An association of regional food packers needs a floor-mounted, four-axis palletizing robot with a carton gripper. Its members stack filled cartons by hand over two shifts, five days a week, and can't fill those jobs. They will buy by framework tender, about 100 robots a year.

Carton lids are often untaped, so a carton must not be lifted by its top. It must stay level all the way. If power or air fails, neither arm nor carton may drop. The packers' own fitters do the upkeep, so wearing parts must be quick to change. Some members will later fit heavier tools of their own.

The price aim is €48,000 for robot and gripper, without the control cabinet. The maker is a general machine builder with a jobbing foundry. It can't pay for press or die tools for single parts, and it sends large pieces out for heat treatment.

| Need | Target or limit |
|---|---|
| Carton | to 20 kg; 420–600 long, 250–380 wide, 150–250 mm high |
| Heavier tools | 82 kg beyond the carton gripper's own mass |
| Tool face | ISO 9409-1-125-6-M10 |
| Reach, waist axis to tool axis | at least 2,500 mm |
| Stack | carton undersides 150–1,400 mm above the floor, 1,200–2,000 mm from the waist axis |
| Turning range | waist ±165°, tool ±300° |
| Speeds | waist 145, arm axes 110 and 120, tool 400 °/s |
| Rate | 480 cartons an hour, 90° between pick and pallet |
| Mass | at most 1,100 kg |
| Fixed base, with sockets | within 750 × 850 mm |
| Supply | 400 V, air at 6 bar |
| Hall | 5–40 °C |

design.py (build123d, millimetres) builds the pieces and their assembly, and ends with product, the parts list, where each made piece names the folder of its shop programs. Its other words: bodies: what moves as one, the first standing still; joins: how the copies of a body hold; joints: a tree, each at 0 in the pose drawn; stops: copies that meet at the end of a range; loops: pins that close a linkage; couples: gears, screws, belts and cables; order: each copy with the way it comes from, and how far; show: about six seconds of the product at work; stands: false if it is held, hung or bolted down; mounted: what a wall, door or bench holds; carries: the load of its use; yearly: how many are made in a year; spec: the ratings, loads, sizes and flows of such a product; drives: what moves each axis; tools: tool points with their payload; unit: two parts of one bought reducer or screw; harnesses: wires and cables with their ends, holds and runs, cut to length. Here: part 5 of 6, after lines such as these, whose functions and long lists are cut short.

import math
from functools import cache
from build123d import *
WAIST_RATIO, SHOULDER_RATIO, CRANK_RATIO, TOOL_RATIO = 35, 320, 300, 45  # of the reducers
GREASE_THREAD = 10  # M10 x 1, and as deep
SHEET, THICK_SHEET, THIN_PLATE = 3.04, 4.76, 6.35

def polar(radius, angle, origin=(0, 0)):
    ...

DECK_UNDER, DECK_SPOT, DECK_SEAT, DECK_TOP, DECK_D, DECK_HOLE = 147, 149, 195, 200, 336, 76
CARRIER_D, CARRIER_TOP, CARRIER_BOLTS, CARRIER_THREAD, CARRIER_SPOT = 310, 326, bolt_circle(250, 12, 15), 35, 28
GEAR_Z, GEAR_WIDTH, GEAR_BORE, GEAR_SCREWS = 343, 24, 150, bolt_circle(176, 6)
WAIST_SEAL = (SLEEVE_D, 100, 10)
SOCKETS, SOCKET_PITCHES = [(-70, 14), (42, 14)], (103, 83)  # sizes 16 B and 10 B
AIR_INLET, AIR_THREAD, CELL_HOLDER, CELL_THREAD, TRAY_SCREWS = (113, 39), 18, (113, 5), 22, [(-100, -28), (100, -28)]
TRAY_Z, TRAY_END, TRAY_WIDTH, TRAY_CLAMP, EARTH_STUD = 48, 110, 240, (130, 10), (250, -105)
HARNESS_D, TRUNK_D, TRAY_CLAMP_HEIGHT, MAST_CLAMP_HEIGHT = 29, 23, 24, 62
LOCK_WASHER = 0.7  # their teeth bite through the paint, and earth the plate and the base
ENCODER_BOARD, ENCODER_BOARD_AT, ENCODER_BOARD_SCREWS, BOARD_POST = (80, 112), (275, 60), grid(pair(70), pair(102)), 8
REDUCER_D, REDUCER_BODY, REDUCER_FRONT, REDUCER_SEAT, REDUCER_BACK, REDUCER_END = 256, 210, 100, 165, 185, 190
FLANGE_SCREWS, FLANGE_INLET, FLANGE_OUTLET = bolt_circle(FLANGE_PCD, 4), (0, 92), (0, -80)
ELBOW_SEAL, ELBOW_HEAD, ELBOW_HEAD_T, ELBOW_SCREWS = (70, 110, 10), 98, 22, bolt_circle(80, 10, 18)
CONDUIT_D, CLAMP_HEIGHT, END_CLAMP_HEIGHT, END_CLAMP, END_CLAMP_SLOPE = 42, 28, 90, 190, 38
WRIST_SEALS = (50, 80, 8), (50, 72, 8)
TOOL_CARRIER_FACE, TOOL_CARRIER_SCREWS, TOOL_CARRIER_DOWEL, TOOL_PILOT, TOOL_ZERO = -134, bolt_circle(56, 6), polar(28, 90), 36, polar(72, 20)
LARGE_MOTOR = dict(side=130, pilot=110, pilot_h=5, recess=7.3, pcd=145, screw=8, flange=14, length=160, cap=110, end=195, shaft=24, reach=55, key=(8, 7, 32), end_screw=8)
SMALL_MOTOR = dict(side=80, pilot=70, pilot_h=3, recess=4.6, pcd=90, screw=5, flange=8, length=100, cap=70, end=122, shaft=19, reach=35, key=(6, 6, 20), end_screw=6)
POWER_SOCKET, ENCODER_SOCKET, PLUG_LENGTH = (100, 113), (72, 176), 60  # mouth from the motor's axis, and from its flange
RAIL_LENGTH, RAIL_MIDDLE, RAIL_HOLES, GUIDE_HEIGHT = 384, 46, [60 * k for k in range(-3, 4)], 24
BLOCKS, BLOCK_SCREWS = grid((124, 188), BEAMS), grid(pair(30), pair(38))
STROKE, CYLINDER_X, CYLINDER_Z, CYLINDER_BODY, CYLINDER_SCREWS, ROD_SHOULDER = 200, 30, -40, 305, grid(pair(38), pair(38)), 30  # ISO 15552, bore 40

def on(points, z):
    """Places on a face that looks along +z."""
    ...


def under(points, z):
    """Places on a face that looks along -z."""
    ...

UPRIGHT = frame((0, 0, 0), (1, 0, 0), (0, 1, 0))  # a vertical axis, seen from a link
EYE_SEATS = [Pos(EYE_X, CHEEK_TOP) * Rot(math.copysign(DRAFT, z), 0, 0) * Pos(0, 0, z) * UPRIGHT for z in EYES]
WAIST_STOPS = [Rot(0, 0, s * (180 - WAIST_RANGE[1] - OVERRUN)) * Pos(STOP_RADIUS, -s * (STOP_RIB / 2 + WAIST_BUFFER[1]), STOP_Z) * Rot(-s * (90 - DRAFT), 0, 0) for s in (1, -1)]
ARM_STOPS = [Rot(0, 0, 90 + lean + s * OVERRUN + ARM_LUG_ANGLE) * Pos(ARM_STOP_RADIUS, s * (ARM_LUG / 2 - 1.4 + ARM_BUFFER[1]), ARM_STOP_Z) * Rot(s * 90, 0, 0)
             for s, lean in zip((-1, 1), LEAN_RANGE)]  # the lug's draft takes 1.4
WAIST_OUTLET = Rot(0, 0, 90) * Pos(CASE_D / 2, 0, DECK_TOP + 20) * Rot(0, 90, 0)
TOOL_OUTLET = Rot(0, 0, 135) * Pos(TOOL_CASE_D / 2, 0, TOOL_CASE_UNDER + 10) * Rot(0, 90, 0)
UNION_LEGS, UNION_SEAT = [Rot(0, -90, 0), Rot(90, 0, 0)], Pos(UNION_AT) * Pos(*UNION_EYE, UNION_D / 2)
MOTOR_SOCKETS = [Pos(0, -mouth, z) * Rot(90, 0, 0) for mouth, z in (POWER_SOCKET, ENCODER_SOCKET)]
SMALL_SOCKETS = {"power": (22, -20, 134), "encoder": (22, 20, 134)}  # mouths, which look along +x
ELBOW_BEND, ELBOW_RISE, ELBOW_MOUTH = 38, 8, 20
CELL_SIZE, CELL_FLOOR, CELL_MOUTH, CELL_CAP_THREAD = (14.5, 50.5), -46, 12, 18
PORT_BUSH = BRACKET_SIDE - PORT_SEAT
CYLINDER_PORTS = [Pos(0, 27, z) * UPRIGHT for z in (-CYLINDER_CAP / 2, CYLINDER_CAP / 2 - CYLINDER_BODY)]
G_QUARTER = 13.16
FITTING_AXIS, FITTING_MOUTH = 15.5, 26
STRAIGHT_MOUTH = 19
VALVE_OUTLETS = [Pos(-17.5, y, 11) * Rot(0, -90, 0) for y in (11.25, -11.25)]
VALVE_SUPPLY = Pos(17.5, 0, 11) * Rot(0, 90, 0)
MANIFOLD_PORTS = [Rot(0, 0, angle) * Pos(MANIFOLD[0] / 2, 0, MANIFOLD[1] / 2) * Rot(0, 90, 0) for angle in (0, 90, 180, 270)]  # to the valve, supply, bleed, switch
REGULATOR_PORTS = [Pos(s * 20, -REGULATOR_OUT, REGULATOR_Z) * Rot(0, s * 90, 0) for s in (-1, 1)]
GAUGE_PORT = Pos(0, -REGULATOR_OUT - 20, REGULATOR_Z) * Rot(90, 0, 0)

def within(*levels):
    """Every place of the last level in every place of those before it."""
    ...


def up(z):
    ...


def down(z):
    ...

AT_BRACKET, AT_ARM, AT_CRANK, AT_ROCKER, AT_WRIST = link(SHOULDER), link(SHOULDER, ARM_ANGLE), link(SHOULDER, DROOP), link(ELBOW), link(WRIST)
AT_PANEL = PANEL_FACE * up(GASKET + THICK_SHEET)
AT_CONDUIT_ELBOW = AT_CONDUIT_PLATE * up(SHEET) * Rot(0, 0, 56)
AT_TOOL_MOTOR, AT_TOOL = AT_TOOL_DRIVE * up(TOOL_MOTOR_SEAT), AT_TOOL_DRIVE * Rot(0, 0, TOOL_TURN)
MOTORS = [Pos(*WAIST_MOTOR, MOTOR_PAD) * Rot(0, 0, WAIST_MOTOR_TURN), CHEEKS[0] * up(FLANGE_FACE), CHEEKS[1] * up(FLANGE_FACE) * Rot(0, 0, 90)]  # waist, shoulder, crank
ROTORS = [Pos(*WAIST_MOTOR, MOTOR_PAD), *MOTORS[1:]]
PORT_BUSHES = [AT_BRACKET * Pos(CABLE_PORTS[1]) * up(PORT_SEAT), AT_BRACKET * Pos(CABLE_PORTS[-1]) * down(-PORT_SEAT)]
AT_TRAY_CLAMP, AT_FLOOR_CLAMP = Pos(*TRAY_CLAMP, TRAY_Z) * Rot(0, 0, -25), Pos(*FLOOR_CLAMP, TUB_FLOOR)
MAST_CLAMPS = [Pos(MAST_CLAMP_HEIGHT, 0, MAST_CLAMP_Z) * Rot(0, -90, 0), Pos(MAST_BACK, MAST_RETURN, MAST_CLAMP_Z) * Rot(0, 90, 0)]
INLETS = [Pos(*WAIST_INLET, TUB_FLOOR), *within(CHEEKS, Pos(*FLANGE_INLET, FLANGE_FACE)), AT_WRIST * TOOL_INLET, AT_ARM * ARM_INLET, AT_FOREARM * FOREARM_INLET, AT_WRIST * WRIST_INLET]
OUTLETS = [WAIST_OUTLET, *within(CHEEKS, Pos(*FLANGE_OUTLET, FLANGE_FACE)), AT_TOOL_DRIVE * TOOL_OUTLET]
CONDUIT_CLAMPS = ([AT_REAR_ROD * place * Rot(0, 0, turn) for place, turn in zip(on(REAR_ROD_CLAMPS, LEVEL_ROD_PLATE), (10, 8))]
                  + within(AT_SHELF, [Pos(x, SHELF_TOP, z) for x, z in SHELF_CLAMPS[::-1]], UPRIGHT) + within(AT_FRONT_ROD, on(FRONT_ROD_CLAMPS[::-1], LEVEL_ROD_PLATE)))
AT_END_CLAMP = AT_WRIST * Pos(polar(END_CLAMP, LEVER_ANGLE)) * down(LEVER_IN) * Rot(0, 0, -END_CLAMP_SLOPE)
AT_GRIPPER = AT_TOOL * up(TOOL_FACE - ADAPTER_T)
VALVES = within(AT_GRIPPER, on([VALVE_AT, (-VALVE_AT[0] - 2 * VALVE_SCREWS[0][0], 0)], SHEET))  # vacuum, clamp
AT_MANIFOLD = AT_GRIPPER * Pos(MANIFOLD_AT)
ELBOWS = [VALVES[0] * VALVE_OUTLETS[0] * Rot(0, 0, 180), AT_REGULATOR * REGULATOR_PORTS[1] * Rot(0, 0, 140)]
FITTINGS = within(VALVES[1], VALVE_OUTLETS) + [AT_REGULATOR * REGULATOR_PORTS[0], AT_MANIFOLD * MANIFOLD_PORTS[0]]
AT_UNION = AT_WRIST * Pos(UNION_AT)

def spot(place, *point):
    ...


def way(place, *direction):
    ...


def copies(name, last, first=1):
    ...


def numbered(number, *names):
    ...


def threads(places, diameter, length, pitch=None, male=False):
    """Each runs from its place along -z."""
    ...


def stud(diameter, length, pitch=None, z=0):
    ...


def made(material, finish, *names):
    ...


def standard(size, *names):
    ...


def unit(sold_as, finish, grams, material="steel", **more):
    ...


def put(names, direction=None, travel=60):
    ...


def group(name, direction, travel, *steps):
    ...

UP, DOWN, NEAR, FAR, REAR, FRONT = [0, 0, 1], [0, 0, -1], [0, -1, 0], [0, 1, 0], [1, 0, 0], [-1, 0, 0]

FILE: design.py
TO_PADDLES, TO_PLATE, TO_FAR_BEAM, TO_NEAR_BEAM = (way(AT_GRIPPER, *direction) for direction in (REAR, FRONT, FAR, NEAR))
WHITE, BLUE, BLACK, BRIGHT, ALUMINIUM = "#f3f0e8 paint", "#7591e6 paint", "black paint", "steel", "aluminium"
AL_PLATE, AL_SHEET, STEEL_SHEET = "aluminium 6061-T6", "aluminium 5052-H32", "mild steel S235"
G_PITCH = 1.337

WAIST_REDUCER = "hollow cycloidal reducer, size 320C, 35:1, 3136 N m rated, 7840 N m peak, with main bearings for 20580 N m"
SHOULDER_REDUCER, CRANK_REDUCER = [f"cycloidal reducer, 256 x 132, {ratio}:1, 2600 N m rated, 6500 N m peak, with main bearings for 5500 N m" for ratio in (SHOULDER_RATIO, CRANK_RATIO)]
TOOL_REDUCER = "cycloidal reducer, size 25N, 45:1, 245 N m rated, 612 N m peak, with main bearings"
LARGE_SERVO = "AC servo motor, 130 flange, 400 V, 3 kW, 9.6 N m, 28.7 N m peak, 3000 rpm rated, 6000 at most, with 24 V brake for at least 9.6 N m and absolute encoder"
SMALL_SERVO = "AC servo motor, 80 flange, 400 V, 1 kW, 3.2 N m, 9.6 N m peak, 3000 rpm, with 24 V brake for at least 3.2 N m and absolute encoder"
ELBOW_TAPER, WRIST_TAPER = "taper roller bearing 32012 X, 60 x 95 x 23", "taper roller bearing 30208, 40 x 80 x 19.75"
DRIVE_ROLLER, ROD_BALL = "sealed double-row cylindrical roller bearing NNF 5007, 35 x 62 x 36", "sealed double-row ball bearing 4204-2RS, 20 x 47 x 18"
HUB_ROLLER = "sealed spherical roller bearing BS2-2210-2RS, 50 x 90 x 28, 108 kN static"
AIR_CYLINDER, AIR_VALVE = "air cylinder ISO 15552, 40 x 200, 754 N at 6 bar, with two 24 V reed switches", "bistable 5/2 air valve, G1/4, two 24 V 3 W coils with plugs"
REGULATOR, GAUGE = "air pressure regulator G1/4, 0.5 to 8.5 bar, with bracket", "dial gauge 40 for air, 0 to 10 bar, G1/8 at the back"
EJECTOR = "vacuum ejector, 1.5 mm nozzle, 8 mm supply, two 6 mm vacuum ports, with silencer"
MOTOR_PARTS = ("housing", "stator", "rotor", "brake", "encoder")

PIECES = {
    **made("ductile iron", WHITE, "Base", "Shoulder bracket", "Crank"),
    **made("aluminium A356", WHITE, "Lower arm", "Forearm", "Wrist housing"),
    **made("structural steel S355", WHITE, "Drive rod", "Rear levelling rod", "Rocker", "Wrist lever"),
    **made(AL_PLATE, WHITE, "Front levelling rod"), **made(AL_PLATE, ALUMINIUM, "Wrist cap"), **made(AL_PLATE, "black anodised aluminium", "Seal ring"),
    **made("steel C45", WHITE, "Motor flange", "Anchor pin", "Elbow cap"),
    **made("alloy steel 42CrMo4", WHITE, "Elbow shaft", "Headed pin", "Long pin"),
    **made("alloy steel 42CrMo4", "zinc steel", "Wrist pin", "Drive pin"),
    **made("alloy steel 42CrMo4", "blackened steel", "Crank stop pin", "Fold stop pin"),
    **made("steel C45", "zinc steel", "Keeper", "Drive keeper", "Rocker spacer", "Elbow spacer", "Wrist spacer", "Tool flange"),
    **made("steel C45", "blackened steel", "Cable sleeve", "Pin spacer", "Gear keeper", "Centring ring", "Arm sleeve", "Forearm sleeve", "Wrist sleeve",
           "Arm cup spacer", "Forearm cup spacer", "Hub trunnion"),
    **made("case-hardening steel 16MnCr5", BRIGHT, "Centre gear", "Input gear"),
    **made(STEEL_SHEET, WHITE, "Connector plate", "Conduit shelf", "Wrist plate"),
    **made(STEEL_SHEET, "zinc steel", "Cable tray", "Cable mast", "Conduit plate"),
    **made(STEEL_SHEET, BLUE, "Front cover", "Rear cover"),
    **made("structural steel S355", BLUE, "Clamp plate", "Plate rib"),
    **made("rubber NBR", "black rubber", "Plate gasket"),
    **made("rubber NBR", "#0b8296 rubber", "Paddle facing"),
    **made("PA12", WHITE, "Wrist box"),
    **made(AL_SHEET, WHITE, "Wrist box lid"),
    **made("FR4", "green", "Encoder board", "Tool board"),
    **made("aluminium 6063-T6", ALUMINIUM, "Beam"),
    **made(AL_PLATE, ALUMINIUM, "Adapter plate", "Jaw angle", "Jaw spacer", "Cylinder head bracket", "Cylinder tail bracket", "Paddle", "Paddle stop"),
    **made(STEEL_SHEET, "zinc steel", "Carriage plate", "Carriage web", "Gusset", "Rod bracket"),  # the fillet welds and the bracket's root are bent at every grip

    # Screws in metal go in with thread locker, which also seals them against grease; those of the reducers and drive pins are class 12.9.
    # The hub bolts are drawn to 100 kN each, under half of what their threads bear in A356-T6; the dry face then carries 10000 N m by friction.
    # A drive pin's eight screws, at 25 kN each, keep its flange shut to 2700 N m; the rod's 45 kN against the fold stop give 2250.
    **standard("ISO4762 M4x10", "Socket screw"), **standard("ISO4762 M4x16", "Distribution box screw"), **standard("ISO4762 M4x20", "Rail screw"),
    **standard("ISO4762 M5x12", "Wrist plate screw"), **standard("ISO4762 M5x16", "Elbow cap screw", "Keeper screw"), **standard("ISO4762 M5x20", "Tool motor screw"), **standard("ISO4762 M5x35", "Tool case screw"),
    **standard("ISO4762 M6x16", "Connector plate screw", "Tray screw", "Wrist box screw", "Tool shaft end screw", "Head bracket screw"),
    **standard("ISO4762 M6x20", "Cylinder screw"), **standard("ISO4762 M6x30", "Centre gear screw"),
    **standard("ISO4762 M8x20", "Shaft end screw", "Shelf screw", "Mast screw"), **standard("ISO4762 M8x22", "Motor screw"), **standard("ISO4762 M8x25", "Anchor screw"),
    **standard("ISO4762 M8x30", "Wrist pin screw"), **standard("ISO4762 M8x35", "Flange screw", "Drive pin screw"), **standard("ISO4762 M8x55", "Wrist cap screw"),
    **standard("ISO4762 M10x30", "Tool flange screw", "Tool bolt"),
    **standard("ISO4762 M12x50", "Waist case bolt"), **standard("ISO4762 M12x55", "Flange bolt"),
    **standard("ISO4762 M16x30", "Drive keeper screw"), **standard("ISO4762 M16x80", "Waist carrier bolt"), **standard("ISO4762 M16x150", "Hub bolt"),
    **standard("ISO10642 M6x16", "Sleeve screw"), **standard("ISO10642 M6x20", "Trunnion screw"), **standard("ISO10642 M6x40", "Elbow shaft screw"),
    **{name: {"bought": size, "finish": "zinc steel"} for size, *names in [
        ("ISO4762 M3x6", "Ejector screw"), ("ISO4762 M4x30", "Valve screw", "Union screw"), ("ISO4762 M4x35", "Manifold screw"), ("ISO4762 M5x14", "Guide screw"), ("ISO4762 M6x10", "Earth screw", "Tail bracket screw"),
        ("ISO4762 M6x12", "Conduit plate screw"), ("ISO4762 M6x14", "Regulator screw"), ("ISO4762 M8x14", "Cover screw"),
        ("ISO4762 M8x22", "Paddle screw", "Rod bracket screw"), ("ISO4762 M8x25", "Adapter screw", "Clamp plate screw", "Stop screw"), ("ISO4762 M8x45", "Jaw screw"),
        ("ISO7045 M3x6", "Encoder board screw"), ("TAPPING 2.9x9.5", "Tool board screw"), ("TAPPING 2.9x13", "Lid screw"), ("ISO2338 10x24", "Dowel"),
        ("ISO4032 M4", "Valve nut", "Union nut"), ("ISO4032 M6", "Tray nut", "Stud nut"), ("ISO4032 M8", "Shelf nut", "Paddle nut", "Rod bracket nut", "Clamp plate nut"),
        ("ISO7089 M8", "Adapter washer", "Jaw washer", "Clamp plate washer", "Stop washer"), ("ISO7089 M10", "Tool washer"), ("ISO7089 M12", "Cylinder rod washer"),
        ("ISO4035 M12x1.25", "Cylinder rod nut"), ("ISO4035 M20x1.5", "Cup holder nut")] for name in names},
    **{f"{name} O-ring": {"bought": f"ORING {size}", "finish": "black rubber"}
       for name, size in [("Waist", "340x3"), ("Sleeve", "75x3"), ("Shoulder", "205x3"), ("Hub", "20x2"), ("Motor", "104x3"), ("Tool", "91x2"), ("Tool motor", "66x2")]},

    "Waist reducer case": unit(WAIST_REDUCER, "blackened steel", 20000, threads=threads(WAIST_OUTLET, GREASE_THREAD, GREASE_THREAD, 1)),
    "Waist reducer carrier": unit(WAIST_REDUCER, BRIGHT, 55000, threads=threads(under(CARRIER_BOLTS, DECK_SEAT), 16, CARRIER_THREAD)),
    "Waist reducer input": unit(WAIST_REDUCER, BRIGHT, 4800, threads=threads(on(GEAR_SCREWS, GEAR_Z), 6, 13)),
    "Shoulder reducer case": unit(SHOULDER_REDUCER, "blackened steel", 6000, threads=threads(on(FLANGE_SCREWS, REDUCER_BACK), 8, REDUCER_BACK - REDUCER_SEAT)),
    "Shoulder reducer carrier": unit(SHOULDER_REDUCER, BRIGHT, 25200),
    "Shoulder reducer input": unit(SHOULDER_REDUCER, BRIGHT, 500),
    "Crank reducer case": unit(CRANK_REDUCER, "blackened steel", 6000, threads=threads(on(FLANGE_SCREWS, REDUCER_BACK), 8, REDUCER_BACK - REDUCER_SEAT)),
    "Crank reducer carrier": unit(CRANK_REDUCER, BRIGHT, 25200),
    "Crank reducer input": unit(CRANK_REDUCER, BRIGHT, 500),
    "Tool reducer case": unit(TOOL_REDUCER, "#6d6a66 paint", 1350, threads=threads(TOOL_OUTLET, GREASE_THREAD, GREASE_THREAD, 1)),
    "Tool reducer carrier": unit(TOOL_REDUCER, BRIGHT, 1850, threads=threads(under(TOOL_CARRIER_SCREWS, TOOL_CARRIER_FACE), 10, 18)),
    "Tool reducer input": unit(TOOL_REDUCER, BRIGHT, 170),
    "Motor housing": unit(LARGE_SERVO, BLACK, 3000, "aluminium", threads=threads(MOTOR_SOCKETS, 23, 9, 1)),
    "Motor stator": unit(LARGE_SERVO, "copper", 5000), "Motor rotor": unit(LARGE_SERVO, BRIGHT, 2900, threads=threads(down(-LARGE_MOTOR["reach"]), 8, 20)),
    "Motor brake": unit(LARGE_SERVO, "zinc steel", 1150), "Motor encoder": unit(LARGE_SERVO, "grey plastic", 150, "PC"),
    "Tool motor housing": unit(SMALL_SERVO, BLACK, 800, "aluminium"),
    "Tool motor stator": unit(SMALL_SERVO, "copper", 1100), "Tool motor rotor": unit(SMALL_SERVO, BRIGHT, 780, threads=threads(down(-SMALL_MOTOR["reach"]), 6, 15)),
    "Tool motor brake": unit(SMALL_SERVO, "zinc steel", 300), "Tool motor encoder": unit(SMALL_SERVO, "grey plastic", 60, "PC"),
    "Motor key": unit("round-ended shaft key 8 x 7 x 32", BRIGHT, 13),
    "Tool motor key": unit("round-ended shaft key 6 x 6 x 20", BRIGHT, 5),
    "Power plug": unit("screened circular power plug M23, 8 poles, 630 V, 30 A, keyed", "#4d5030 paint", 110, "zinc", threads=stud(23, 8, 1)),
    "Encoder plug": unit("screened circular signal plug M23, 7 poles, keyed", "#4d5030 paint", 100, "zinc", threads=stud(23, 8, 1)),

    "Elbow bearing inner ring": unit(ELBOW_TAPER, BRIGHT, 400), "Elbow bearing outer ring": unit(ELBOW_TAPER, BRIGHT, 190),
    "Hub bearing inner ring": unit(HUB_ROLLER, BRIGHT, 370), "Hub bearing outer ring": unit(HUB_ROLLER, BRIGHT, 330),
    "Wrist bearing inner ring": unit(WRIST_TAPER, BRIGHT, 281), "Wrist bearing outer ring": unit(WRIST_TAPER, BRIGHT, 139),
    "Drive bearing inner ring": unit(DRIVE_ROLLER, BRIGHT, 250), "Drive bearing outer ring": unit(DRIVE_ROLLER, BRIGHT, 200),
    "Rod bearing inner ring": unit(ROD_BALL, BRIGHT, 68), "Rod bearing outer ring": unit(ROD_BALL, BRIGHT, 72),
    "Drive circlip": unit("shaft circlip DIN 471 62 x 2", "blackened steel", 15, "spring steel", flexible=True),
    "Elbow circlip": unit("bore circlip DIN 472 95 x 3, groove 98.5 x 3.15", "blackened steel", 41, "spring steel", flexible=True),
    "Rod circlip": unit("bore circlip DIN 472 47 x 1.75, groove 49.5 x 1.85", "blackened steel", 6.5, "spring steel", flexible=True),
    **{name: unit("rotary shaft seal {} x {} x {}, type A, nbr".format(*size), "black rubber", grams, "rubber NBR")
       for name, size, grams in [("Waist seal", WAIST_SEAL, 45), ("Elbow seal", ELBOW_SEAL, 70), ("Far wrist seal", WRIST_SEALS[0], 35), ("Near wrist seal", WRIST_SEALS[1], 25)]},
    "Elbow locknut": unit("self-locking shaft nut KM12, M60 x 2", BRIGHT, 170, threads=threads(up(11), 60, 11, 2)),
    "Wrist locknut": unit("self-locking shaft nut KM8, M40 x 1.5", BRIGHT, 85, threads=threads(up(9), 40, 9, 1.5)),
    "Eye washer": unit("shim washer 17 x 35 x 3, ground so that the eye stands in line", "zinc steel", 17),
    "Earth lock washer": unit("serrated lock washer DIN 6798 A 6.4", "zinc steel", 0.4, "spring steel"),
    "Bolt washer": unit("hardened serrated conical washer for M16 socket screws, 16.9 x 24 x 2.8", "blackened steel", 5, "spring steel"),
    "Wrist box washer": unit("large washer ISO 7093, 6.4 x 18 x 1.6", "zinc steel", 2.8),
    "Grease plug": unit("screw plug DIN908 M10x1, steel, hexagon socket 5", "zinc steel", 7.3, threads=stud(10, 8, 1)),
    "Grease nipple": unit("grease nipple DIN 71412 A, M10 x 1", "zinc steel", 6.5, threads=stud(GREASE_THREAD, 5.5, 1)),
    "Eye bolt": unit("eye bolt DIN580 M16, 700 kg, steel C15E, zinc-plated", "zinc steel", 273, threads=stud(16, 27)),
    "Waist buffer": unit("polyurethane stop buffer 80 x 30, M12 stud", "#e4e6b4 plastic", 260, "TPU", threads=stud(12, 15)),
    "Arm buffer": unit("polyurethane stop buffer 50 x 40, M10 stud", "#e4e6b4 plastic", 125, "TPU", threads=stud(10, 13)),
    "Crank buffer": unit("polyurethane buffer bush 35 x 56 x 32", "#e4e6b4 plastic", 55, "TPU"),
    "Fold buffer": unit("polyurethane buffer bush 44 x 105 x 34", "#e4e6b4 plastic", 290, "TPU"),
    "Sill buffer": unit("polyurethane stop buffer 24 x 30, M8 stud", "#e4e6b4 plastic", 25, "TPU", threads=stud(8, 11)),
    "Paddle buffer": unit("polyurethane stop buffer 16 x 15, M5 stud", "#e4e6b4 plastic", 5, "TPU", threads=stud(5, 8)),

    "Power socket": unit("heavy-duty bulkhead socket 16 B, 32 poles and earth, 500 V, 16 A", "grey paint", 240, "aluminium"),
    "Signal socket": unit("heavy-duty bulkhead socket 10 B, 42 poles and earth, 250 V, 10 A", "grey paint", 180, "aluminium"),
    "Air inlet": unit("push-in bulkhead union M18 x 1.5, 10 mm tube, 10 bar", "nickel", 48, "brass", threads=stud(AIR_THREAD, 18, 1.5)),
    "Air inlet nut": unit("bulkhead locknut M18 x 1.5", "nickel", 12, "brass", threads=threads(up(6), AIR_THREAD, 6, 1.5)),
    "Hose union": unit("push-in reducing union elbow with a fixing eye, 10 to 8 mm tube, 10 bar", "black plastic", 14, "PA6"),
    "Cell holder": unit("panel-mount holder for one AA cell, M22 x 1.5, with two leads", "black plastic", 16, "PA6",
                        threads=stud(CELL_THREAD, 16, 1.5) + threads(up(CELL_MOUTH), CELL_CAP_THREAD, 9, 1)),
    "Cell cap": unit("screw cap M18 x 1 of the cell holder, with its contact", "black plastic", 5, "PA6", threads=stud(CELL_CAP_THREAD, 7.5, 1, CELL_MOUTH)),
    "Cell holder nut": unit("panel nut M22 x 1.5", "black plastic", 1.5, "PA6", threads=threads(up(5), CELL_THREAD, 5, 1.5)),
    "Cell": unit("primary lithium cell ER14505, AA, 3.6 V", "green plastic", 18),
    "Board post": unit("male-female hexagon standoff M3 x 8 + 4, 5.5 across flats, brass", "brass", 1.6, "brass", threads=stud(3, 4) + threads(up(BOARD_POST), 3, 6)),
    "Tray clamp": unit("two-piece lined cable clamp 29 on an M6 stud, 24 high", "black plastic", 35, "PA6", threads=stud(6, 9)),
    "Mast clamp": unit("two-piece lined cable clamp 29 on an M6 stud, 62 high", "black plastic", 70, "PA6", threads=stud(6, 12)),
    "Floor clamp": unit("two-piece lined cable clamp 23 on an M6 stud, 24 high", "black plastic", 35, "PA6", threads=stud(6, 12)),
    "Loop clamp": unit("two-piece lined cable clamp 14 on an M6 stud, 24 high", "black plastic", 25, "PA6", threads=stud(6, 10)),
    "Conduit clamp": unit("two-piece conduit clamp 42 on an M8 stud, 28 high", "#3a3a3c paint", 75, threads=stud(8, 12)),
    "End clamp": unit("two-piece conduit clamp 42 on an M8 stud, 90 high", "#3a3a3c paint", 135, threads=stud(8, 16)),
    "Conduit elbow": unit("split conduit elbow 90 degrees, size 32, M40 x 1.5", "black plastic", 110, "PA6", threads=stud(40, 12, 1.5)),
    "Conduit elbow nut": unit("round conduit locknut M40 x 1.5", "nickel", 22, "brass", threads=threads(up(6), 40, 6, 1.5)),
    "Port bush": unit("split rubber conduit bush for a 50 mm hole, 31 bore", "black rubber", 30, "rubber"),
    "Box grommet": unit("split rubber grommet for a 16 mm hole, 6.5 bore, 4 mm wall", "black rubber", 2, "rubber"),
    "Hole plug": unit("blind rubber grommet for a 20 mm hole, 4 mm wall", "white rubber", 3, "rubber"),
    "Wrist gland": unit("split rubber cable bush for a 22 mm hole, 15 bore", "black rubber", 10, "rubber"),
    "Distribution box": unit("sensor and valve distribution box, eight M8 sockets, 24 V, 4 A", "black plastic", 95, "PA6"),

    **{name: unit(f"slide-in T-slot nut M{d} for slot 8, 22 long, steel", "zinc steel", 12.6, threads=threads(up(1.2), d, 7.6))
       for name, d in [("Slot nut", 8), ("Regulator nut", 6), ("Rail nut", 4), ("Manifold nut", 4)]},
    "Rail": unit("profile rail 15, 384 long", BRIGHT, 556),
    "Guide block": unit("recirculating ball carriage for profile rail 15, flanged, 11.4 kN", BRIGHT, 170, threads=threads(on(BLOCK_SCREWS, GUIDE_HEIGHT), 5, 8.9)),

    "Cylinder body": unit(AIR_CYLINDER, ALUMINIUM, 965, "aluminium",
                          threads=threads(on(CYLINDER_SCREWS, 0) + under(CYLINDER_SCREWS, -CYLINDER_BODY), 6, 16) + threads(CYLINDER_PORTS, G_QUARTER, 10, G_PITCH)),
    "Cylinder rod": unit(AIR_CYLINDER, "chrome", 525, threads=stud(12, 24, 1.25, ROD_SHOULDER + 24)),
    "Cylinder switch": unit(AIR_CYLINDER, "black plastic", 8, "PA6"),
    "Valve body": unit(AIR_VALVE, ALUMINIUM, 103, "aluminium", threads=threads([*VALVE_OUTLETS, VALVE_SUPPLY], G_QUARTER, 10, G_PITCH)),
    "Valve coil": unit(AIR_VALVE, "#3b3b3a plastic", 95, "PA6"),
    "Regulator body": unit(REGULATOR, "#dddbd4 paint", 120, "aluminium", threads=threads(REGULATOR_PORTS, G_QUARTER, 10, G_PITCH) + threads(GAUGE_PORT, 9.73, 9, 0.907)),
    "Regulator bonnet": unit(REGULATOR, "#3b3b3a plastic", 130, "PA6"),
    "Gauge case": unit(GAUGE, "#55555a paint", 68, threads=stud(9.73, 8, 0.907)), "Gauge dial": unit(GAUGE, "white paint", 2, "aluminium"),
    "Push-in elbow": unit("compact swivel elbow G1/4, push-in for 8 mm tube, 10 bar", "nickel", 22, "brass", threads=stud(G_QUARTER, 7, G_PITCH)),
    "Non-return elbow": unit("swivel elbow G1/4 with non-return insert, push-in for 8 mm tube, 10 bar", "nickel", 24, "brass", threads=stud(G_QUARTER, 7, G_PITCH)),
    "Clamp regulator": unit("banjo air pressure regulator G1/4, 1 to 8 bar, relieving, push-in for 8 mm tube, 10 bar", "nickel", 48, "brass", threads=stud(G_QUARTER, 7, G_PITCH)),
    "Manifold": unit("cross manifold block, four ports G1/4, 10 bar", ALUMINIUM, 85, "aluminium", threads=threads(MANIFOLD_PORTS, G_QUARTER, 10, G_PITCH)),
    "Pressure switch": unit("air pressure switch G1/4, 24 V, adjustable 1 to 10 bar, set to close above 5 bar, with lead", "nickel", 70, "brass", threads=stud(G_QUARTER, 8, G_PITCH)),
    "Bleed valve": unit("push-button residual pressure release G1/4, 10 bar", "nickel", 35, "brass", threads=stud(G_QUARTER, 8, G_PITCH)),
    "Throttle elbow": unit("exhaust throttle elbow G1/4 with locknut, push-in for 8 mm tube, 10 bar", "nickel", 32, "brass", threads=stud(G_QUARTER, 7, G_PITCH)),
    "Push-in fitting": unit("push-in pneumatic fitting G1/4, 8 mm tube, straight, 10 bar", "nickel", 16, "brass", threads=stud(G_QUARTER, 7, G_PITCH)),
    "Branch tee": unit("push-in branch tee G1/4, 8 mm tube, swivelling, 10 bar", "black plastic", 28, "PA6", threads=stud(G_QUARTER, 7, G_PITCH)),
    "Port plug": unit("blanking plug G1/4 with seal, hexagon socket", "nickel", 11, "brass", threads=stud(G_QUARTER, 8, G_PITCH)),
    "Tee": unit("push-in union tee, 8 mm tube, 10 bar", "black plastic", 14, "PA6"),
    "Stem elbow": unit("plug-in elbow, 8 mm stem and tube, 10 bar", "black plastic", 9, "PA6"),
    "Air tube": unit("rigid nylon air tube 8 x 6, 80 long", "black plastic", 2, "PA12"),
    "Hose clip": unit("self-adhesive hose clip, 8 mm", "white plastic", 1, "PA6"),
    "Tie mount": unit("self-adhesive cable tie mount 28 x 28", "black plastic", 1.5, "PA6"),
    "Ejector": unit(EJECTOR, "nickel", 140, "aluminium"), "Ejector nozzle": unit(EJECTOR, "brass", 18, "brass"),
    "Ejector branch": unit(EJECTOR, "black plastic", 8, "PA6"), "Ejector silencer": unit(EJECTOR, "white plastic", 4, "HDPE"),
    "Ejector plug": unit("push-in blanking stem, 8 mm, 10 bar", "black plastic", 1, "PA6"),
    "Cup holder": unit("vacuum cup holder M20 x 1.5, side port 6 mm", "nickel", 110, "brass", threads=stud(20, 22 + SHEET, 1.5, 22)),
    "Holder elbow": unit("plug-in elbow, 6 mm stem and tube", "black plastic", 5, "PA6"),
    "Suction cup": unit("vacuum suction cup 50 mm, flat, nitrile, push-on, 66 N", "black rubber", 7, "rubber NBR"),
    "Vacuum filter": unit("plug-in vacuum filter, 6 mm stem and tube", "white plastic", 20, "PC"),
}


def motor(number, name="Motor"):
    return [f"{name} {part}-{number}" for part in MOTOR_PARTS]


def motor_case(number, name="Motor"):
    return [copy for copy in motor(number, name) if "rotor" not in copy]


def bearing(name, number):
    return numbered(number, f"{name} bearing inner ring", f"{name} bearing outer ring")


def several(**counts):
    return [copy for name, count in counts.items() for copy in copies(name.replace("_", " "), count)]


def drive_pivot(n):
    return numbered(n, "Drive pin", "Drive bearing inner ring", "Drive keeper", "Drive keeper screw") + copies("Drive pin screw", 8 * n, 8 * n - 7)


def keeper_screws(*numbers):
    return [screw for n in numbers for screw in copies("Keeper screw", 2 * n, 2 * n - 1)]


def level_pivot(n):
    return numbered(n, "Rod bearing inner ring", "Keeper") + keeper_screws(n)


BODIES = {
    "base": ["Base-1"],
    "waist": [*numbered(1, "Shoulder bracket", "Waist reducer case", "Waist O-ring", "Waist seal", "Cable mast", "Floor clamp", "Conduit plate",
                        "Conduit elbow", "Conduit elbow nut", "Anchor pin"), *copies("Stud nut", 4, 3), *copies("Motor O-ring", 3),
              *motor_case(1), *motor_case(2), *motor_case(3), *copies("Shoulder O-ring", 2), *level_pivot(1),
              *several(Waist_case_bolt=16, Grease_nipple=3, Grease_plug=3, Eye_bolt=2, Eye_washer=2, Sill_buffer=2, Arm_buffer=2, Mast_screw=2, Mast_clamp=2, Port_bush=2,
                       Conduit_plate_screw=4, Shoulder_reducer_case=1, Crank_reducer_case=1, Motor_flange=2, Flange_bolt=32, Flange_screw=8, Motor_screw=12, Power_plug=3, Encoder_plug=3, Anchor_screw=4)],
    "waist input": ["Waist reducer input-1", "Centre gear-1", *copies("Centre gear screw", 6)],
    "waist rotor": numbered(1, "Motor rotor", "Motor key", "Shaft end screw", "Input gear", "Gear keeper"),
    "shoulder rotor": [*numbered(2, "Motor rotor", "Motor key", "Shaft end screw"), "Shoulder reducer input-1"],
    "crank rotor": [*numbered(3, "Motor rotor", "Motor key", "Shaft end screw"), "Crank reducer input-1"],
    "lower arm": [*numbered(1, "Lower arm", "Shoulder reducer carrier", "Dowel", "Hub trunnion", "Hub bearing inner ring", "Fold stop pin", "Fold buffer", "Elbow circlip", "Arm cup spacer"),
                  "Grease nipple-5", *copies("Bolt washer", 21, 13), *several(Hub_bolt=9, Trunnion_screw=3, Elbow_bearing_outer_ring=2, Elbow_seal=2), *copies("Hub O-ring", 9)],
    "crank": [*numbered(1, "Crank", "Crank stop pin", "Crank buffer", "Hub bearing outer ring"), "Crank reducer carrier-1", "Dowel-2",
              *copies("Hub bolt", 18, 10), *copies("Hub O-ring", 18, 10), *copies("Bolt washer", 30, 22), *drive_pivot(1)],
    "drive rod": ["Drive rod-1", *several(Drive_bearing_outer_ring=2, Drive_circlip=4)],
    "forearm": [*numbered(1, "Forearm", "Elbow cap", "Wrist pin", "Wrist sleeve", "Wrist spacer", "Wrist locknut"), *copies("Elbow bearing outer ring", 4, 3), "Elbow seal-3", "Grease nipple-6", *drive_pivot(2),
                "Elbow circlip-2", "Forearm cup spacer-1", *several(Elbow_cap_screw=4, Wrist_pin_screw=6, Wrist_bearing_inner_ring=2)],
    "rocker": [*numbered(1, "Rocker", "Elbow shaft", "Rocker spacer", "Arm sleeve", "Elbow spacer", "Forearm sleeve", "Elbow locknut", "Long pin", "Headed pin", "Pin spacer", "Conduit shelf"),
               *several(Elbow_shaft_screw=10, Elbow_bearing_inner_ring=4, Shelf_screw=2, Shelf_nut=2), *level_pivot(2), *level_pivot(3),
               "Drive keeper-3", "Drive keeper screw-3", *copies("Conduit clamp", 4, 3)],
    "rear rod": ["Rear levelling rod-1", *several(Rod_bearing_outer_ring=2, Rod_circlip=2, Conduit_clamp=2)],
    "front rod": ["Front levelling rod-1", *copies("Rod bearing outer ring", 4, 3), *copies("Rod circlip", 4, 3), *copies("Conduit clamp", 7, 5)],
    "wrist": [*numbered(1, "Wrist housing", "Far wrist seal", "Near wrist seal", "Wrist lever", "Seal ring", "Wrist cap", "Wrist box", "Wrist box lid", "Tool board", "Wrist gland", "Wrist plate",
                        "Hose union", "Union screw", "Union nut",
                        "End clamp", "Tool reducer case", "Tool O-ring", "Tool motor O-ring"), "Dowel-3", "Headed pin-2", "Pin spacer-2", *level_pivot(4), *motor_case(1, "Tool motor"),
              "Grease nipple-4", "Grease plug-4", "Grease nipple-7",
              *several(Wrist_bearing_outer_ring=2, Wrist_cap_screw=6, Wrist_box_screw=2, Wrist_box_washer=2, Box_grommet=2, Hole_plug=2, Wrist_plate_screw=4,
                       Tool_board_screw=4, Lid_screw=4, Tool_case_screw=16, Tool_motor_screw=4)],
    "tool rotor": numbered(1, "Tool motor rotor", "Tool motor key", "Tool shaft end screw", "Tool reducer input"),
    "gripper": [*numbered(1, "Tool flange", "Tool reducer carrier", "Centring ring", "Adapter plate", "Front cover", "Rear cover", "Cylinder body", "Cylinder head bracket",
                          "Cylinder tail bracket", "Jaw angle", "Clamp plate", "Tee", "Stem elbow", "Port plug", "Regulator body", "Regulator bonnet", "Gauge case", "Gauge dial",
                          "Branch tee", "Non-return elbow", "Clamp regulator", "Hose clip", "Distribution box", "Loop clamp", "Manifold", "Pressure switch", "Bleed valve", "Paddle stop", "Paddle buffer"),
                *copies("Dowel", 5, 4), *copies("Push-in elbow", len(ELBOWS)), *copies("Push-in fitting", len(FITTINGS)),
                *several(Tool_flange_screw=6, Tool_bolt=4, Tool_washer=4, Beam=2, Slot_nut=20, Adapter_screw=6, Cover_screw=8, Rail=2, Rail_screw=14, Rail_nut=14, Cylinder_screw=8,
                         Head_bracket_screw=2, Tail_bracket_screw=2, Cylinder_switch=2, Jaw_spacer=2, Jaw_screw=4, Plate_rib=2, Clamp_plate_screw=8, Clamp_plate_nut=8,
                         Ejector=2, Ejector_nozzle=2, Ejector_branch=2, Ejector_silencer=2, Ejector_screw=8, Air_tube=2, Cup_holder=4, Cup_holder_nut=4, Holder_elbow=4,
                         Suction_cup=4, Vacuum_filter=4, Valve_body=2, Valve_coil=4, Valve_screw=4, Regulator_screw=2, Regulator_nut=2, Distribution_box_screw=2, Tie_mount=7,
                         Adapter_washer=6, Jaw_washer=4, Valve_nut=4, Ejector_plug=2, Throttle_elbow=2, Clamp_plate_washer=8, Manifold_screw=2, Manifold_nut=2, Stop_washer=2, Stop_screw=2)],
    "jaw": [*numbered(1, "Carriage plate", "Carriage web", "Rod bracket", "Cylinder rod"), *several(Cylinder_rod_washer=2, Cylinder_rod_nut=2),
            *several(Guide_block=4, Gusset=2, Guide_screw=16, Paddle=2, Paddle_facing=2, Paddle_screw=8, Paddle_nut=8, Rod_bracket_screw=2, Rod_bracket_nut=2)],
}

LEVEL_RODS = 2 * ["Rear levelling rod-1"] + 2 * ["Front levelling rod-1"]
ELBOW_HOUSINGS = 2 * ["Lower arm-1"] + 2 * ["Forearm-1"]


def joined(name, others, how):
    return [[f"{name}-{n}", other, how] for n, other in enumerate(others, 1)]


JOINS = [
    *joined("Dowel", ["Lower arm-1", "Crank-1", "Wrist housing-1", "Tool flange-1", "Tool flange-1"], "press"),
    *joined("Elbow bearing outer ring", ELBOW_HOUSINGS, "press"), *joined("Elbow seal", ELBOW_HOUSINGS[:3], "press"),
    *joined("Wrist bearing outer ring", 2 * ["Wrist housing-1"], "press"),
    *joined("Elbow circlip", ELBOW_HOUSINGS[::2], "snap"), *joined("Drive pin", ["Crank-1", "Forearm-1"], "press"), ["Hub bearing outer ring-1", "Crank-1", "press"],
    ["Fold stop pin-1", "Lower arm-1", "press"], ["Fold buffer-1", "Fold stop pin-1", "press"],
    ["Crank stop pin-1", "Crank-1", "press"], ["Crank buffer-1", "Crank stop pin-1", "press"], *joined("Hole plug", 2 * ["Wrist box-1"], "snap"),
    *joined("Drive bearing outer ring", 2 * ["Drive rod-1"], "press"), *joined("Drive circlip", sorted(2 * copies("Drive bearing outer ring", 2)), "snap"),
    *joined("Rod bearing outer ring", LEVEL_RODS, "press"), *joined("Rod circlip", LEVEL_RODS, "snap"),
    ["Waist seal-1", "Shoulder bracket-1", "press"], ["Far wrist seal-1", "Wrist housing-1", "press"], ["Near wrist seal-1", "Seal ring-1", "press"],
    *joined("Port bush", 2 * ["Shoulder bracket-1"], "press"), ["Wrist gland-1", "Wrist housing-1", "press"], *joined("Box grommet", 2 * ["Wrist box-1"], "snap"),
    ["Carriage web-1", "Carriage plate-1", "weld"], *joined("Gusset", 2 * ["Carriage plate-1"], "weld"), *joined("Gusset", 2 * ["Carriage web-1"], "weld"),
    *joined("Plate rib", 2 * ["Clamp plate-1"], "weld"), *joined("Paddle facing", copies("Paddle", 2), "glue"), ["Hose clip-1", "Front cover-1", "glue"],
    *joined("Tie mount", 3 * ["Beam-1"] + 2 * ["Beam-2"] + ["Beam-1", "Rear cover-1"], "glue"),
    *joined("Suction cup", copies("Cup holder", 4), "press"),
    # These are pushed into collets, which grip the stem and seal on it, and aren't drawn
    *joined("Air tube", copies("Ejector", 2), "press"), *joined("Air tube", 2 * ["Tee-1"], "press"), ["Stem elbow-1", "Tee-1", "press"],
    *joined("Ejector plug", copies("Ejector", 2), "press"), *joined("Holder elbow", copies("Cup holder", 4), "press"), *joined("Vacuum filter", copies("Holder elbow", 4), "press"),
]


def servo(n, side, gear):
    """A motor gets its key and gear on the bench, and goes in with them."""
    inward = [-v for v in side]
    return (put(f"Motor O-ring-{n}", side, 420),
            *group(f"motor {n}", side, 420, put(motor(n)), put(f"Motor key-{n}", way(ROTORS[n - 1], 1, 0, 0), 80),
                   *[put(piece, inward, 90) for piece in gear], put(f"Shaft end screw-{n}", inward)),
            put(copies("Motor screw", 4 * n, 4 * n - 3), side, 420),
            {"put": numbered(n, "Power plug", "Encoder plug"), "path": [way(MOTORS[n - 1], *move) for move in ((0, -25, 0), (85, 0, 0), (0, 0, 520))]})


def shoulder_drive(n, side):
    """The case has play in its cheek and is bolted last, so that the near one lines up on the hub bearing."""
    axis = ("Shoulder", "Crank")[n - 1]
    return (put([f"Dowel-{n}", *copies("Hub O-ring", 9 * n, 9 * n - 8)], side, 190), put(numbered(1, f"{axis} reducer case", f"{axis} reducer carrier"), side, 170),
            put(copies("Bolt washer", 9 * n + 12, 9 * n + 4), side), put(copies("Hub bolt", 9 * n, 9 * n - 8), side, 210),
            put(f"Shoulder O-ring-{n}", side), put(f"Motor flange-{n}", side),
            put(copies("Flange screw", 4 * n, 4 * n - 3) + copies("Flange bolt", 16 * n, 16 * n - 15) + numbered(n + 1, "Grease nipple", "Grease plug"), side, 80),
            *servo(n + 1, side, [f"{axis} reducer input-1"]))


def nipple(number):
    return put(f"Grease nipple-{number}", way(INLETS[number - 1]))


def rod_steps(rod, *numbers):
    return put(rod), *[put(bearing("Rod", n), NEAR) for n in numbers], put([f"Rod circlip-{n}" for n in numbers], NEAR)


def cover_steps(n, cover, side):
    """An end cover gets its valve on the bench."""
    return (*group(f"cover {n}", side, 100, put(cover), put([f"Valve body-{n}", *copies("Valve coil", 2 * n, 2 * n - 1)], UP),
                   put(copies("Valve screw", 2 * n, 2 * n - 1), UP), put(copies("Valve nut", 2 * n, 2 * n - 1), DOWN, 30)),
            put(copies("Cover screw", 4 * n, 4 * n - 3), DOWN))


ORDER = [
    put("Base-1"), put("Cable sleeve-1", UP), put(copies("Sleeve screw", 3) + ["Sleeve O-ring-1"], UP, 230),
    *[put(f"Waist buffer-{n}", way(seat)) for n, seat in enumerate(WAIST_STOPS, 1)],
    # The bracket gets its reducer upside down, and the base is bolted to that before the whole is stood up.
    *group("bracket", UP, 230, put("Shoulder bracket-1"), put("Waist seal-1", DOWN, 120),
           *group("waist reducer", DOWN, 120, put(numbered(1, "Waist reducer carrier", "Waist reducer case", "Waist reducer input")), put("Grease plug-1", way(WAIST_OUTLET)),
                  put(["Waist O-ring-1", "Centre gear-1"], UP), put(copies("Centre gear screw", 6), UP)),
           put(copies("Waist case bolt", 16), DOWN, 170)),
    put(copies("Bolt washer", 12), DOWN, 180), put(copies("Waist carrier bolt", 12), DOWN, 240),
    *servo(1, UP, ["Input gear-1", "Gear keeper-1"]),
    put(["Floor clamp-1", "Grease nipple-1", *copies("Sill buffer", 2)], UP, 650),
    *[put(f"{name}-{n}", way(AT_BRACKET * seat)) for n, seat in enumerate(EYE_SEATS, 1) for name in ("Eye washer", "Eye bolt")],
    *[{"put": [f"Arm buffer-{n}"], "path": [way(AT_BRACKET * seat, 0, 0, 20), [0, 100, 0], [0, 0, 420]]} for n, seat in enumerate(ARM_STOPS, 1)],
    {"group": "crank", "steps": [put("Crank-1"), *group("crank stop", FAR, 60, put("Crank stop pin-1"), put("Crank buffer-1", NEAR, 90)),
                                 put("Drive pin-1", NEAR, 90), put(copies("Drive pin screw", 8), NEAR), put(bearing("Hub", 1), FAR, 110)]},
    {"put": ["@crank"], "path": [[0, -50, 0], [0, 0, 420]]}, *shoulder_drive(2, FAR),
    *group("lower arm", way(AT_BRACKET, *polar(1, 135)), 520, put("Lower arm-1"), *group("fold stop", FAR, 80, put("Fold stop pin-1"), put("Fold buffer-1", NEAR, 110)),
           put("Elbow circlip-1", NEAR), put(bearing("Elbow", 1), NEAR), put("Elbow seal-1", NEAR), nipple(5)),
    put("Hub trunnion-1", NEAR, 290), put(copies("Trunnion screw", 3), NEAR, 190), *shoulder_drive(1, NEAR),
    *group("mast", UP, 200, put("Cable mast-1"), put("Mast clamp-1", FRONT), put("Stud nut-3", REAR), put("Mast clamp-2", REAR), {"put": ["Stud nut-4"], "path": [[-10, 0, 0], [0, 60, 0]]}),
    put(copies("Mast screw", 2), FAR, 360),
    *group("rocker", NEAR, 300, put("Rocker-1"), put("Elbow shaft-1", NEAR, 340), put(copies("Elbow shaft screw", 10), NEAR), put("Rocker spacer-1", FAR, 320),
           put(["Long pin-1", "Conduit shelf-1"], NEAR), put("Drive keeper-3", FAR), put("Drive keeper screw-3", FAR), put(copies("Shelf screw", 2), NEAR, 120)),
    put(["Arm cup spacer-1", "Arm sleeve-1"], FAR, 240), put(bearing("Elbow", 2), FAR, 160), put("Elbow seal-2", FAR, 130), put("Elbow spacer-1", FAR, 130),
    *group("forearm", FAR, 320, put("Forearm-1"), put("Drive pin-2", NEAR, 90), put(copies("Drive pin screw", 16, 9), NEAR),
           put("Elbow circlip-2", FAR), put("Forearm cup spacer-1", NEAR, 80), put(bearing("Elbow", 3), NEAR), put("Elbow seal-3", NEAR), nipple(6),
           put("Wrist pin-1", FAR, 300), put(copies("Wrist pin screw", 6), FAR)),
    put("Forearm sleeve-1", FAR, 90), put(bearing("Elbow", 4), FAR), put("Elbow locknut-1", FAR), put("Elbow cap-1", FAR), put(copies("Elbow cap screw", 4), FAR),
    *group("drive rod", FAR, 120, put("Drive rod-1"), *[put(bearing("Drive", n), FAR) for n in (1, 2)],
           put(["Drive circlip-1", "Drive circlip-3"], FAR), put(["Drive circlip-2", "Drive circlip-4"], NEAR)),
    put(copies("Drive keeper", 2), FAR), put(copies("Drive keeper screw", 2), FAR),
    put("Anchor pin-1", NEAR), put(copies("Anchor screw", 4), NEAR), *group("rear rod", NEAR, 60, *rod_steps("Rear levelling rod-1", 1, 2)),
    *group("wrist", NEAR, 220, put("Wrist housing-1"), put(bearing("Wrist", 2), FAR), put("Far wrist seal-1", FAR), nipple(4), nipple(7),
           *group("tool reducer", DOWN, 60, put(["Tool reducer case-1", "Tool reducer carrier-1"]), put("Tool O-ring-1", UP), put("Grease plug-4", way(OUTLETS[3]))),
           put([*copies("Tool case screw", 16), "Wrist gland-1", "Wrist plate-1"], DOWN), put(copies("Wrist plate screw", 4), DOWN),
           *group("tool flange", DOWN, 60, put("Tool flange-1"), put("Dowel-5", UP), put("Dowel-4", DOWN)), put(copies("Tool flange screw", 6), DOWN, 100),
           put("Tool motor O-ring-1", UP, 160),
           *group("tool motor", UP, 220, put(motor(1, "Tool motor")), put("Tool motor key-1", REAR), put("Tool reducer input-1", DOWN), put("Tool shaft end screw-1", DOWN)),
           put(copies("Tool motor screw", 4), UP, 180), put("Wrist box-1", UP, 140),
           *[put(copies(name, 2), UP, 130) for name in ("Wrist box washer", "Wrist box screw", "Hole plug")], put(copies("Box grommet", 2), FRONT, 30),
           put(["Tool board-1", "Hose union-1"], FAR, 100), put([*copies("Tool board screw", 4), "Union screw-1"], FAR, 110), put("Union nut-1", NEAR)),
    put("Wrist sleeve-1", NEAR, 170), put(bearing("Wrist", 1), NEAR, 90), put("Dowel-3", NEAR),
    *group("wrist lever", NEAR, 200, put("Wrist lever-1"), put("End clamp-1", FAR)), put("Seal ring-1", NEAR), put("Near wrist seal-1", NEAR),
    put("Wrist spacer-1", NEAR), put("Wrist locknut-1", NEAR), put("Wrist cap-1", NEAR), put(copies("Wrist cap screw", 6), NEAR, 80),
    *group("front rod", UP, 150, *rod_steps("Front levelling rod-1", 3, 4), put("Pin spacer-1", NEAR), put("Pin spacer-2", FAR)),
    put("Headed pin-1", NEAR), put("Headed pin-2", FAR), put(["Keeper-1", "Keeper-2", "Keeper-4"], NEAR), put("Keeper-3", FAR),
    put(keeper_screws(1, 2, 4), NEAR), put(keeper_screws(3), FAR),
    put(copies("Conduit clamp", 2) + copies("Conduit clamp", 7, 5), NEAR), put(copies("Conduit clamp", 4, 3), UP), put(copies("Shelf nut", 2), DOWN),
    put("Conduit plate-1", NEAR), put(copies("Conduit plate screw", 4), NEAR), put("Conduit elbow-1", NEAR), {"put": ["Conduit elbow nut-1"], "path": [[0, 105, 0], [0, 0, 500]]},
    put("Port bush-1", NEAR), put("Port bush-2", FAR),
    put("Centring ring-1", DOWN),
    *group("gripper", DOWN, 120, put(copies("Beam", 2)), put(several(Slot_nut=20, Rail_nut=14, Regulator_nut=2, Manifold_nut=2), TO_PADDLES, 660),
           put(copies("Tie mount", 4), UP), put(copies("Tie mount", 6, 5), TO_FAR_BEAM), put(copies("Rail", 2), DOWN), put(copies("Rail screw", 14), DOWN), put(copies("Guide block", 4), TO_PADDLES, 230),
           *cover_steps(1, "Front cover-1", TO_PLATE),
           {"group": "cylinder", "steps": [put(["Cylinder body-1", "Cylinder rod-1", *copies("Cylinder switch", 2)]), put("Cylinder head bracket-1", TO_PADDLES, 280), put("Cylinder tail bracket-1", TO_PLATE),
                                           put(copies("Cylinder screw", 4), TO_PADDLES, 280), put(copies("Cylinder screw", 8, 5), TO_PLATE),
                                           put(copies("Throttle elbow", 2), TO_NEAR_BEAM)]},
           {"put": ["@cylinder"], "path": [way(AT_GRIPPER, 80, 0, 0), [0, 0, 200]]},
           put("Adapter plate-1", UP), put([*copies("Adapter washer", 6), "Distribution box-1", "Loop clamp-1"], UP), put(several(Adapter_screw=6, Distribution_box_screw=2), UP),
           put(copies("Head bracket screw", 2), DOWN, 200),
           put(copies("Tail bracket screw", 2), DOWN), put(copies("Jaw spacer", 2), DOWN), put("Jaw angle-1", DOWN), put(copies("Jaw washer", 4), DOWN, 130), put(copies("Jaw screw", 4), DOWN, 130),
           *[put(piece, TO_PADDLES, 120) for piece in ("Cylinder rod washer-1", "Rod bracket-1", "Cylinder rod washer-2", "Cylinder rod nut-1", "Cylinder rod nut-2")],
           *cover_steps(2, "Rear cover-1", TO_PADDLES), put("Tie mount-7", UP),
           *group("carriage", DOWN, 100, put("Carriage plate-1"), put("Carriage web-1", DOWN), put(copies("Gusset", 2), DOWN, 80)),
           put(several(Guide_screw=16, Rod_bracket_screw=2), DOWN, 100), put(copies("Rod bracket nut", 2), UP, 120),
           *[step for n in (1, 2) for step in group(f"paddle {n}", DOWN, 100, put(f"Paddle-{n}"), put(f"Paddle facing-{n}", TO_PLATE))],
           put(copies("Paddle screw", 8), TO_PLATE), put(copies("Paddle nut", 8), TO_PADDLES, 130),
           *group("paddle stop", TO_FAR_BEAM, 60, put("Paddle stop-1"), put("Paddle buffer-1", TO_PLATE)),
           put(copies("Stop washer", 2), TO_FAR_BEAM), put(copies("Stop screw", 2), TO_FAR_BEAM),
           put(["Regulator body-1", "Regulator bonnet-1"], TO_NEAR_BEAM), put(copies("Regulator screw", 2), TO_NEAR_BEAM, 80), put(["Gauge case-1", "Gauge dial-1"], TO_NEAR_BEAM),
           put(["Push-in elbow-1", "Port plug-1", "Hose clip-1", *copies("Push-in fitting", 3)], TO_PLATE, 30), put(["Push-in elbow-2", "Clamp regulator-1", "Branch tee-1"], TO_PADDLES, 30),
           *group("manifold", UP, 60, put("Manifold-1"),
                  *[put(piece, way(AT_MANIFOLD * port)) for piece, port in zip(("Push-in fitting-4", "Non-return elbow-1", "Bleed valve-1", "Pressure switch-1"), MANIFOLD_PORTS)]),
           put(copies("Manifold screw", 2), UP),
           *group("clamp plate", TO_PLATE, 160, put("Clamp plate-1"), put("Plate rib-1", TO_NEAR_BEAM), put("Plate rib-2", TO_FAR_BEAM),
                  put(copies("Cup holder", 4), TO_PADDLES, 80), put(copies("Cup holder nut", 4), TO_PLATE), put(copies("Suction cup", 4), TO_PADDLES),
                  put(copies("Holder elbow", 4), TO_FAR_BEAM, 20), put(copies("Vacuum filter", 4), UP, 30),
                  *group("ejectors", TO_PLATE, 90, put("Tee-1"), put("Stem elbow-1", DOWN), put("Air tube-1", TO_FAR_BEAM), put("Air tube-2", TO_NEAR_BEAM),
                         *[put(numbered(n, "Ejector", "Ejector nozzle", "Ejector branch", "Ejector silencer"), side) for n, side in ((1, TO_FAR_BEAM), (2, TO_NEAR_BEAM))],
                         put("Ejector plug-1", TO_FAR_BEAM), put("Ejector plug-2", TO_NEAR_BEAM)),
                  put(copies("Ejector screw", 8), TO_PLATE, 90)),
           put(copies("Clamp plate washer", 8), TO_PLATE, 140), put(copies("Clamp plate screw", 8), TO_PLATE, 140), put(copies("Clamp plate nut", 8), TO_PADDLES)),
    put(copies("Tool washer", 4), DOWN, 480), put(copies("Tool bolt", 4), DOWN, 510),
    *group("connector plate", REAR, 300, put("Connector plate-1"), put(["Power socket-1", "Signal socket-1", "Air inlet-1", "Cell holder-1"], REAR), put(copies("Socket screw", 8), REAR),
           put(["Air inlet nut-1", "Cell holder nut-1"], FRONT), put(["Cable tray-1", "Plate gasket-1"], FRONT),
           put(copies("Earth lock washer", 3, 2), REAR), put(copies("Tray screw", 2), REAR), put(copies("Tray nut", 2), FRONT, 280),
           put([*copies("Board post", 4), "Tray clamp-1", "Earth lock washer-1"], UP, 140), put(["Encoder board-1", "Earth screw-1"], UP, 140), put(copies("Encoder board screw", 4), UP, 140),
           put(copies("Stud nut", 2), DOWN)),
    put(copies("Earth lock washer", 9, 4), REAR), put(copies("Connector plate screw", 6), REAR), put("Cell-1", REAR, 90), put("Cell cap-1", REAR),
    {"put": ["Wrist box lid-1"], "path": [[0, 5, 0], [0, 0, 140]]}, put(copies("Lid screw", 4), FAR),
]


def hinge(name, on_body, moves, place, **more):
    return {"name": name, "type": "hinge", "on": on_body, "moves": moves, "at": spot(place), "axis": way(place), **more}


def from_pose(limits, pose):
    return [limit - pose for limit in limits]


def loop(rod, body, place):
    return {"between": [rod, body], "at": spot(place), "axis": NEAR}


def drive(joint, fixed, moving, rated, peak, speed):
    return {"joint": joint, "by": [fixed, moving], "rated": rated, "peak": peak, "speed": speed, "brake": joint != "clamp"}


# ================================================================ wiring
# The cabinet holds the four servo drives, the safety relay and the stop button, which cuts the drives and lets the brakes fall in.
# 400 V, 3 x 9 A and 2.2 A: drives > power socket > four screened servo cables, 1.5 and 0.75 mm2 > motors 1 to 3 and the tool motor.
# 24 V, 3 x 0.9 A and 0.4 A: the drives' brake outputs > power socket > a 600 V pair in each servo cable > the four brakes.
# 5 V, 0.5 A: drives > signal socket > encoder board (fuse; backup cell in the plate) > four screened cables > encoders; their data go back the same way.
# Each screen lies on its plug's shell and has a pin of its own to the cabinet; the encoders' are also earthed through the board's posts.
# 24 V, 0.3 A: controller > signal socket > tool board (fuse, diodes) > distribution box > four valve coils, two cylinder switches and the pressure switch.
# Air, 6 bar: inlet > 10 mm hose > union on the wrist > tool loop > regulator > vacuum valve (two ejectors, four cups) and, past a non-return elbow,
# manifold (pressure switch, bleed valve) > clamp regulator > clamp valve > throttles > cylinder. While the ejectors draw 250 Nl/min, 5.4 bar are left for the clamp.
# The robot lifts only while ON_CARTON and AIR_OK are both made.
def end(on_copy, by, place, reach=0, **more):
    return {"on": on_copy, "by": by, "at": spot(place, 0, 0, reach), "out": way(place), **more}


def sideways(place):
    return place * Rot(0, 90, 0)


def elbow_end(copy, place):
    return end(copy, "fitting", sideways(place * up(FITTING_AXIS)), FITTING_MOUTH)


def fitting_end(number):
    return end(f"Push-in fitting-{number}", "fitting", FITTINGS[number - 1], STRAIGHT_MOUTH)


def hold(place, reach=0, **by):
    return {**by, "at": spot(place, 0, 0, reach), "along": way(place)}


def clamped(copy, place, height):
    return hold(sideways(place * up(height)), by=copy)


def via(place, *points):
    return [spot(place, *point) for point in points]


def covered(cover, *route):
    return {"via": list(route), "cover": cover}


def hose(start, finish, d=8):
    inside = {6: 4, 8: 5.7, 10: 7}[d]
    return {"kind": f"black PU hose {d}x{inside}", "d": d, "from": start, "to": finish}


def cable(kind, d, start, finish, nets, first_pin=1, amps=0.13, supply=("white", "brown")):
    colours = [*supply, "green", "yellow", "grey", "pink", "blue", "red", "black", "violet"]
    cores = [[net, str(first_pin + k), str(k + 1), *(("clear", 0) if net == "SCREEN" else (colours[k], amps))] for k, net in enumerate(nets)]
    return {"kind": kind, "d": d, "from": start, "to": finish, "cores": cores}


def servo_cable(axis, section, d, amps, brake_amps):
    phases = [(f"{phase}{axis}", colour, amps) for phase, colour in zip("UVW", ("brown", "black", "grey"))]
    others = [("PE", "green-yellow", 0), (f"BRAKE{axis}", "red 0.5 mm2", brake_amps), (f"BRAKE{axis}_RETURN", "blue 0.5 mm2", brake_amps), (f"SCREEN{axis}", "clear 0.5 mm2", 0)]
    return {"kind": f"4x{section}+2x0.5 screened 600 V servo robot cable", "d": d, "from": "power", "to": f"motor{axis}",
            "cores": [[net, str(8 * axis - 8 + pin), str(pin), colour, current] for pin, (net, colour, current) in enumerate(phases + others, 1)]}


SERVOS = (1, 2, 3, 4)
COIL_NETS, SWITCH_NETS = ["VACUUM_ON", "VACUUM_OFF", "JAW_CLOSE", "JAW_OPEN"], ["ON_CARTON", "IS_OPEN", "AIR_OK"]
PORT_NETS = [*COIL_NETS[:2], *SWITCH_NETS[:2], *COIL_NETS[2:], SWITCH_NETS[2]]  # the distribution box takes port n to pin n + 2 of its trunk
ENCODER_NETS = {n: ["+5V", "GND", "BAT", "GND", f"SD{n}P", f"SD{n}N", "SCREEN"] for n in SERVOS}
CABINET_NETS = ["+5V_IN", "GND", *[f"SD{n}{pole}" for n in SERVOS for pole in "PN"], "SCREEN"]
CONDUIT, MOTOR_CONDUIT = "conduit 32", "conduit 23"
COILS = within(VALVES, [Pos(), Rot(0, 0, 180)], up(13) * UPRIGHT)

ARM_HARNESS = {
    "name": "Arm", "after": "@connector plate",  # a loop in the base lets the plate and tray come right out
    "ends": {
        "power": end("Connector plate-1", "heavy-duty 33", AT_PANEL * Pos(SOCKETS[0]) * down(0), 12, drawn="Power socket-1", amps=16),
        "signal": end("Connector plate-1", "heavy-duty 42", AT_PANEL * Pos(SOCKETS[1]) * down(0), 12, drawn="Signal socket-1", amps=10),
        "air": end("Air inlet-1", "fitting", AT_PANEL * Pos(AIR_INLET) * down(0), 18),
        "earth": end("Earth screw-1", "ring M6", sideways(Pos(*EARTH_STUD, TRAY_Z + LOCK_WASHER)), row=UP),
        **{f"board{n}": {"board": "Encoder board-1", "ref": f"J{n}", "keyed": "numbered sleeves"} for n in (*SERVOS, 5)},
        **{f"motor{n}": end(f"Motor housing-{n}", "M23 8", place * MOTOR_SOCKETS[0], PLUG_LENGTH, drawn=f"Power plug-{n}", fitted_in_place=True, keyed="power coding") for n, place in enumerate(MOTORS, 1)},
        **{f"encoder{n}": end(f"Motor housing-{n}", "M23 7", place * MOTOR_SOCKETS[1], PLUG_LENGTH, drawn=f"Encoder plug-{n}", fitted_in_place=True, keyed="signal coding") for n, place in enumerate(MOTORS, 1)},
        "motor4": end("Tool motor housing-1", "M17 7", sideways(AT_TOOL_MOTOR * Pos(SMALL_SOCKETS["power"])), fitted_in_place=True),
        "encoder4": end("Tool motor housing-1", "M12 8", sideways(AT_TOOL_MOTOR * Pos(SMALL_SOCKETS["encoder"])), fitted_in_place=True),
        "tool in": {"board": "Tool board-1", "ref": "J1", "fitted_in_place": True, "keyed": "numbered sleeves"},
        "union": end("Hose union-1", "fitting", AT_UNION * UNION_LEGS[0], FITTING_MOUTH, fitted_in_place=True),
    },
    "holds": {
        "tray": clamped("Tray clamp-1", AT_TRAY_CLAMP, TRAY_CLAMP_HEIGHT), "floor": clamped("Floor clamp-1", AT_FLOOR_CLAMP, TRAY_CLAMP_HEIGHT),
        "mast": clamped("Mast clamp-1", MAST_CLAMPS[0], MAST_CLAMP_HEIGHT), "return": clamped("Mast clamp-2", MAST_CLAMPS[1], MAST_CLAMP_HEIGHT),
        "near port": hold(PORT_BUSHES[0], PORT_BUSH / 2, by="Port bush-1"), "far port": hold(PORT_BUSHES[1], PORT_BUSH / 2, by="Port bush-2"),
        "fork1": {"at": [60, -85, 620], "along": DOWN}, "fork2": {"at": spot(AT_BRACKET, 0, -200, 323), "along": UP}, "fork3": {"at": spot(AT_BRACKET, -244, -72, -328), "along": UP},
        "outlet": hold(sideways(AT_CONDUIT_ELBOW * up(ELBOW_RISE + ELBOW_BEND)), ELBOW_BEND + ELBOW_MOUTH - 7, by="Conduit elbow-1"),
        **{f"clamp{n}": clamped(f"Conduit clamp-{n}", place, CLAMP_HEIGHT) for n, place in enumerate(CONDUIT_CLAMPS, 1)},
        "wrist": clamped("End clamp-1", AT_END_CLAMP, END_CLAMP_HEIGHT),
    },
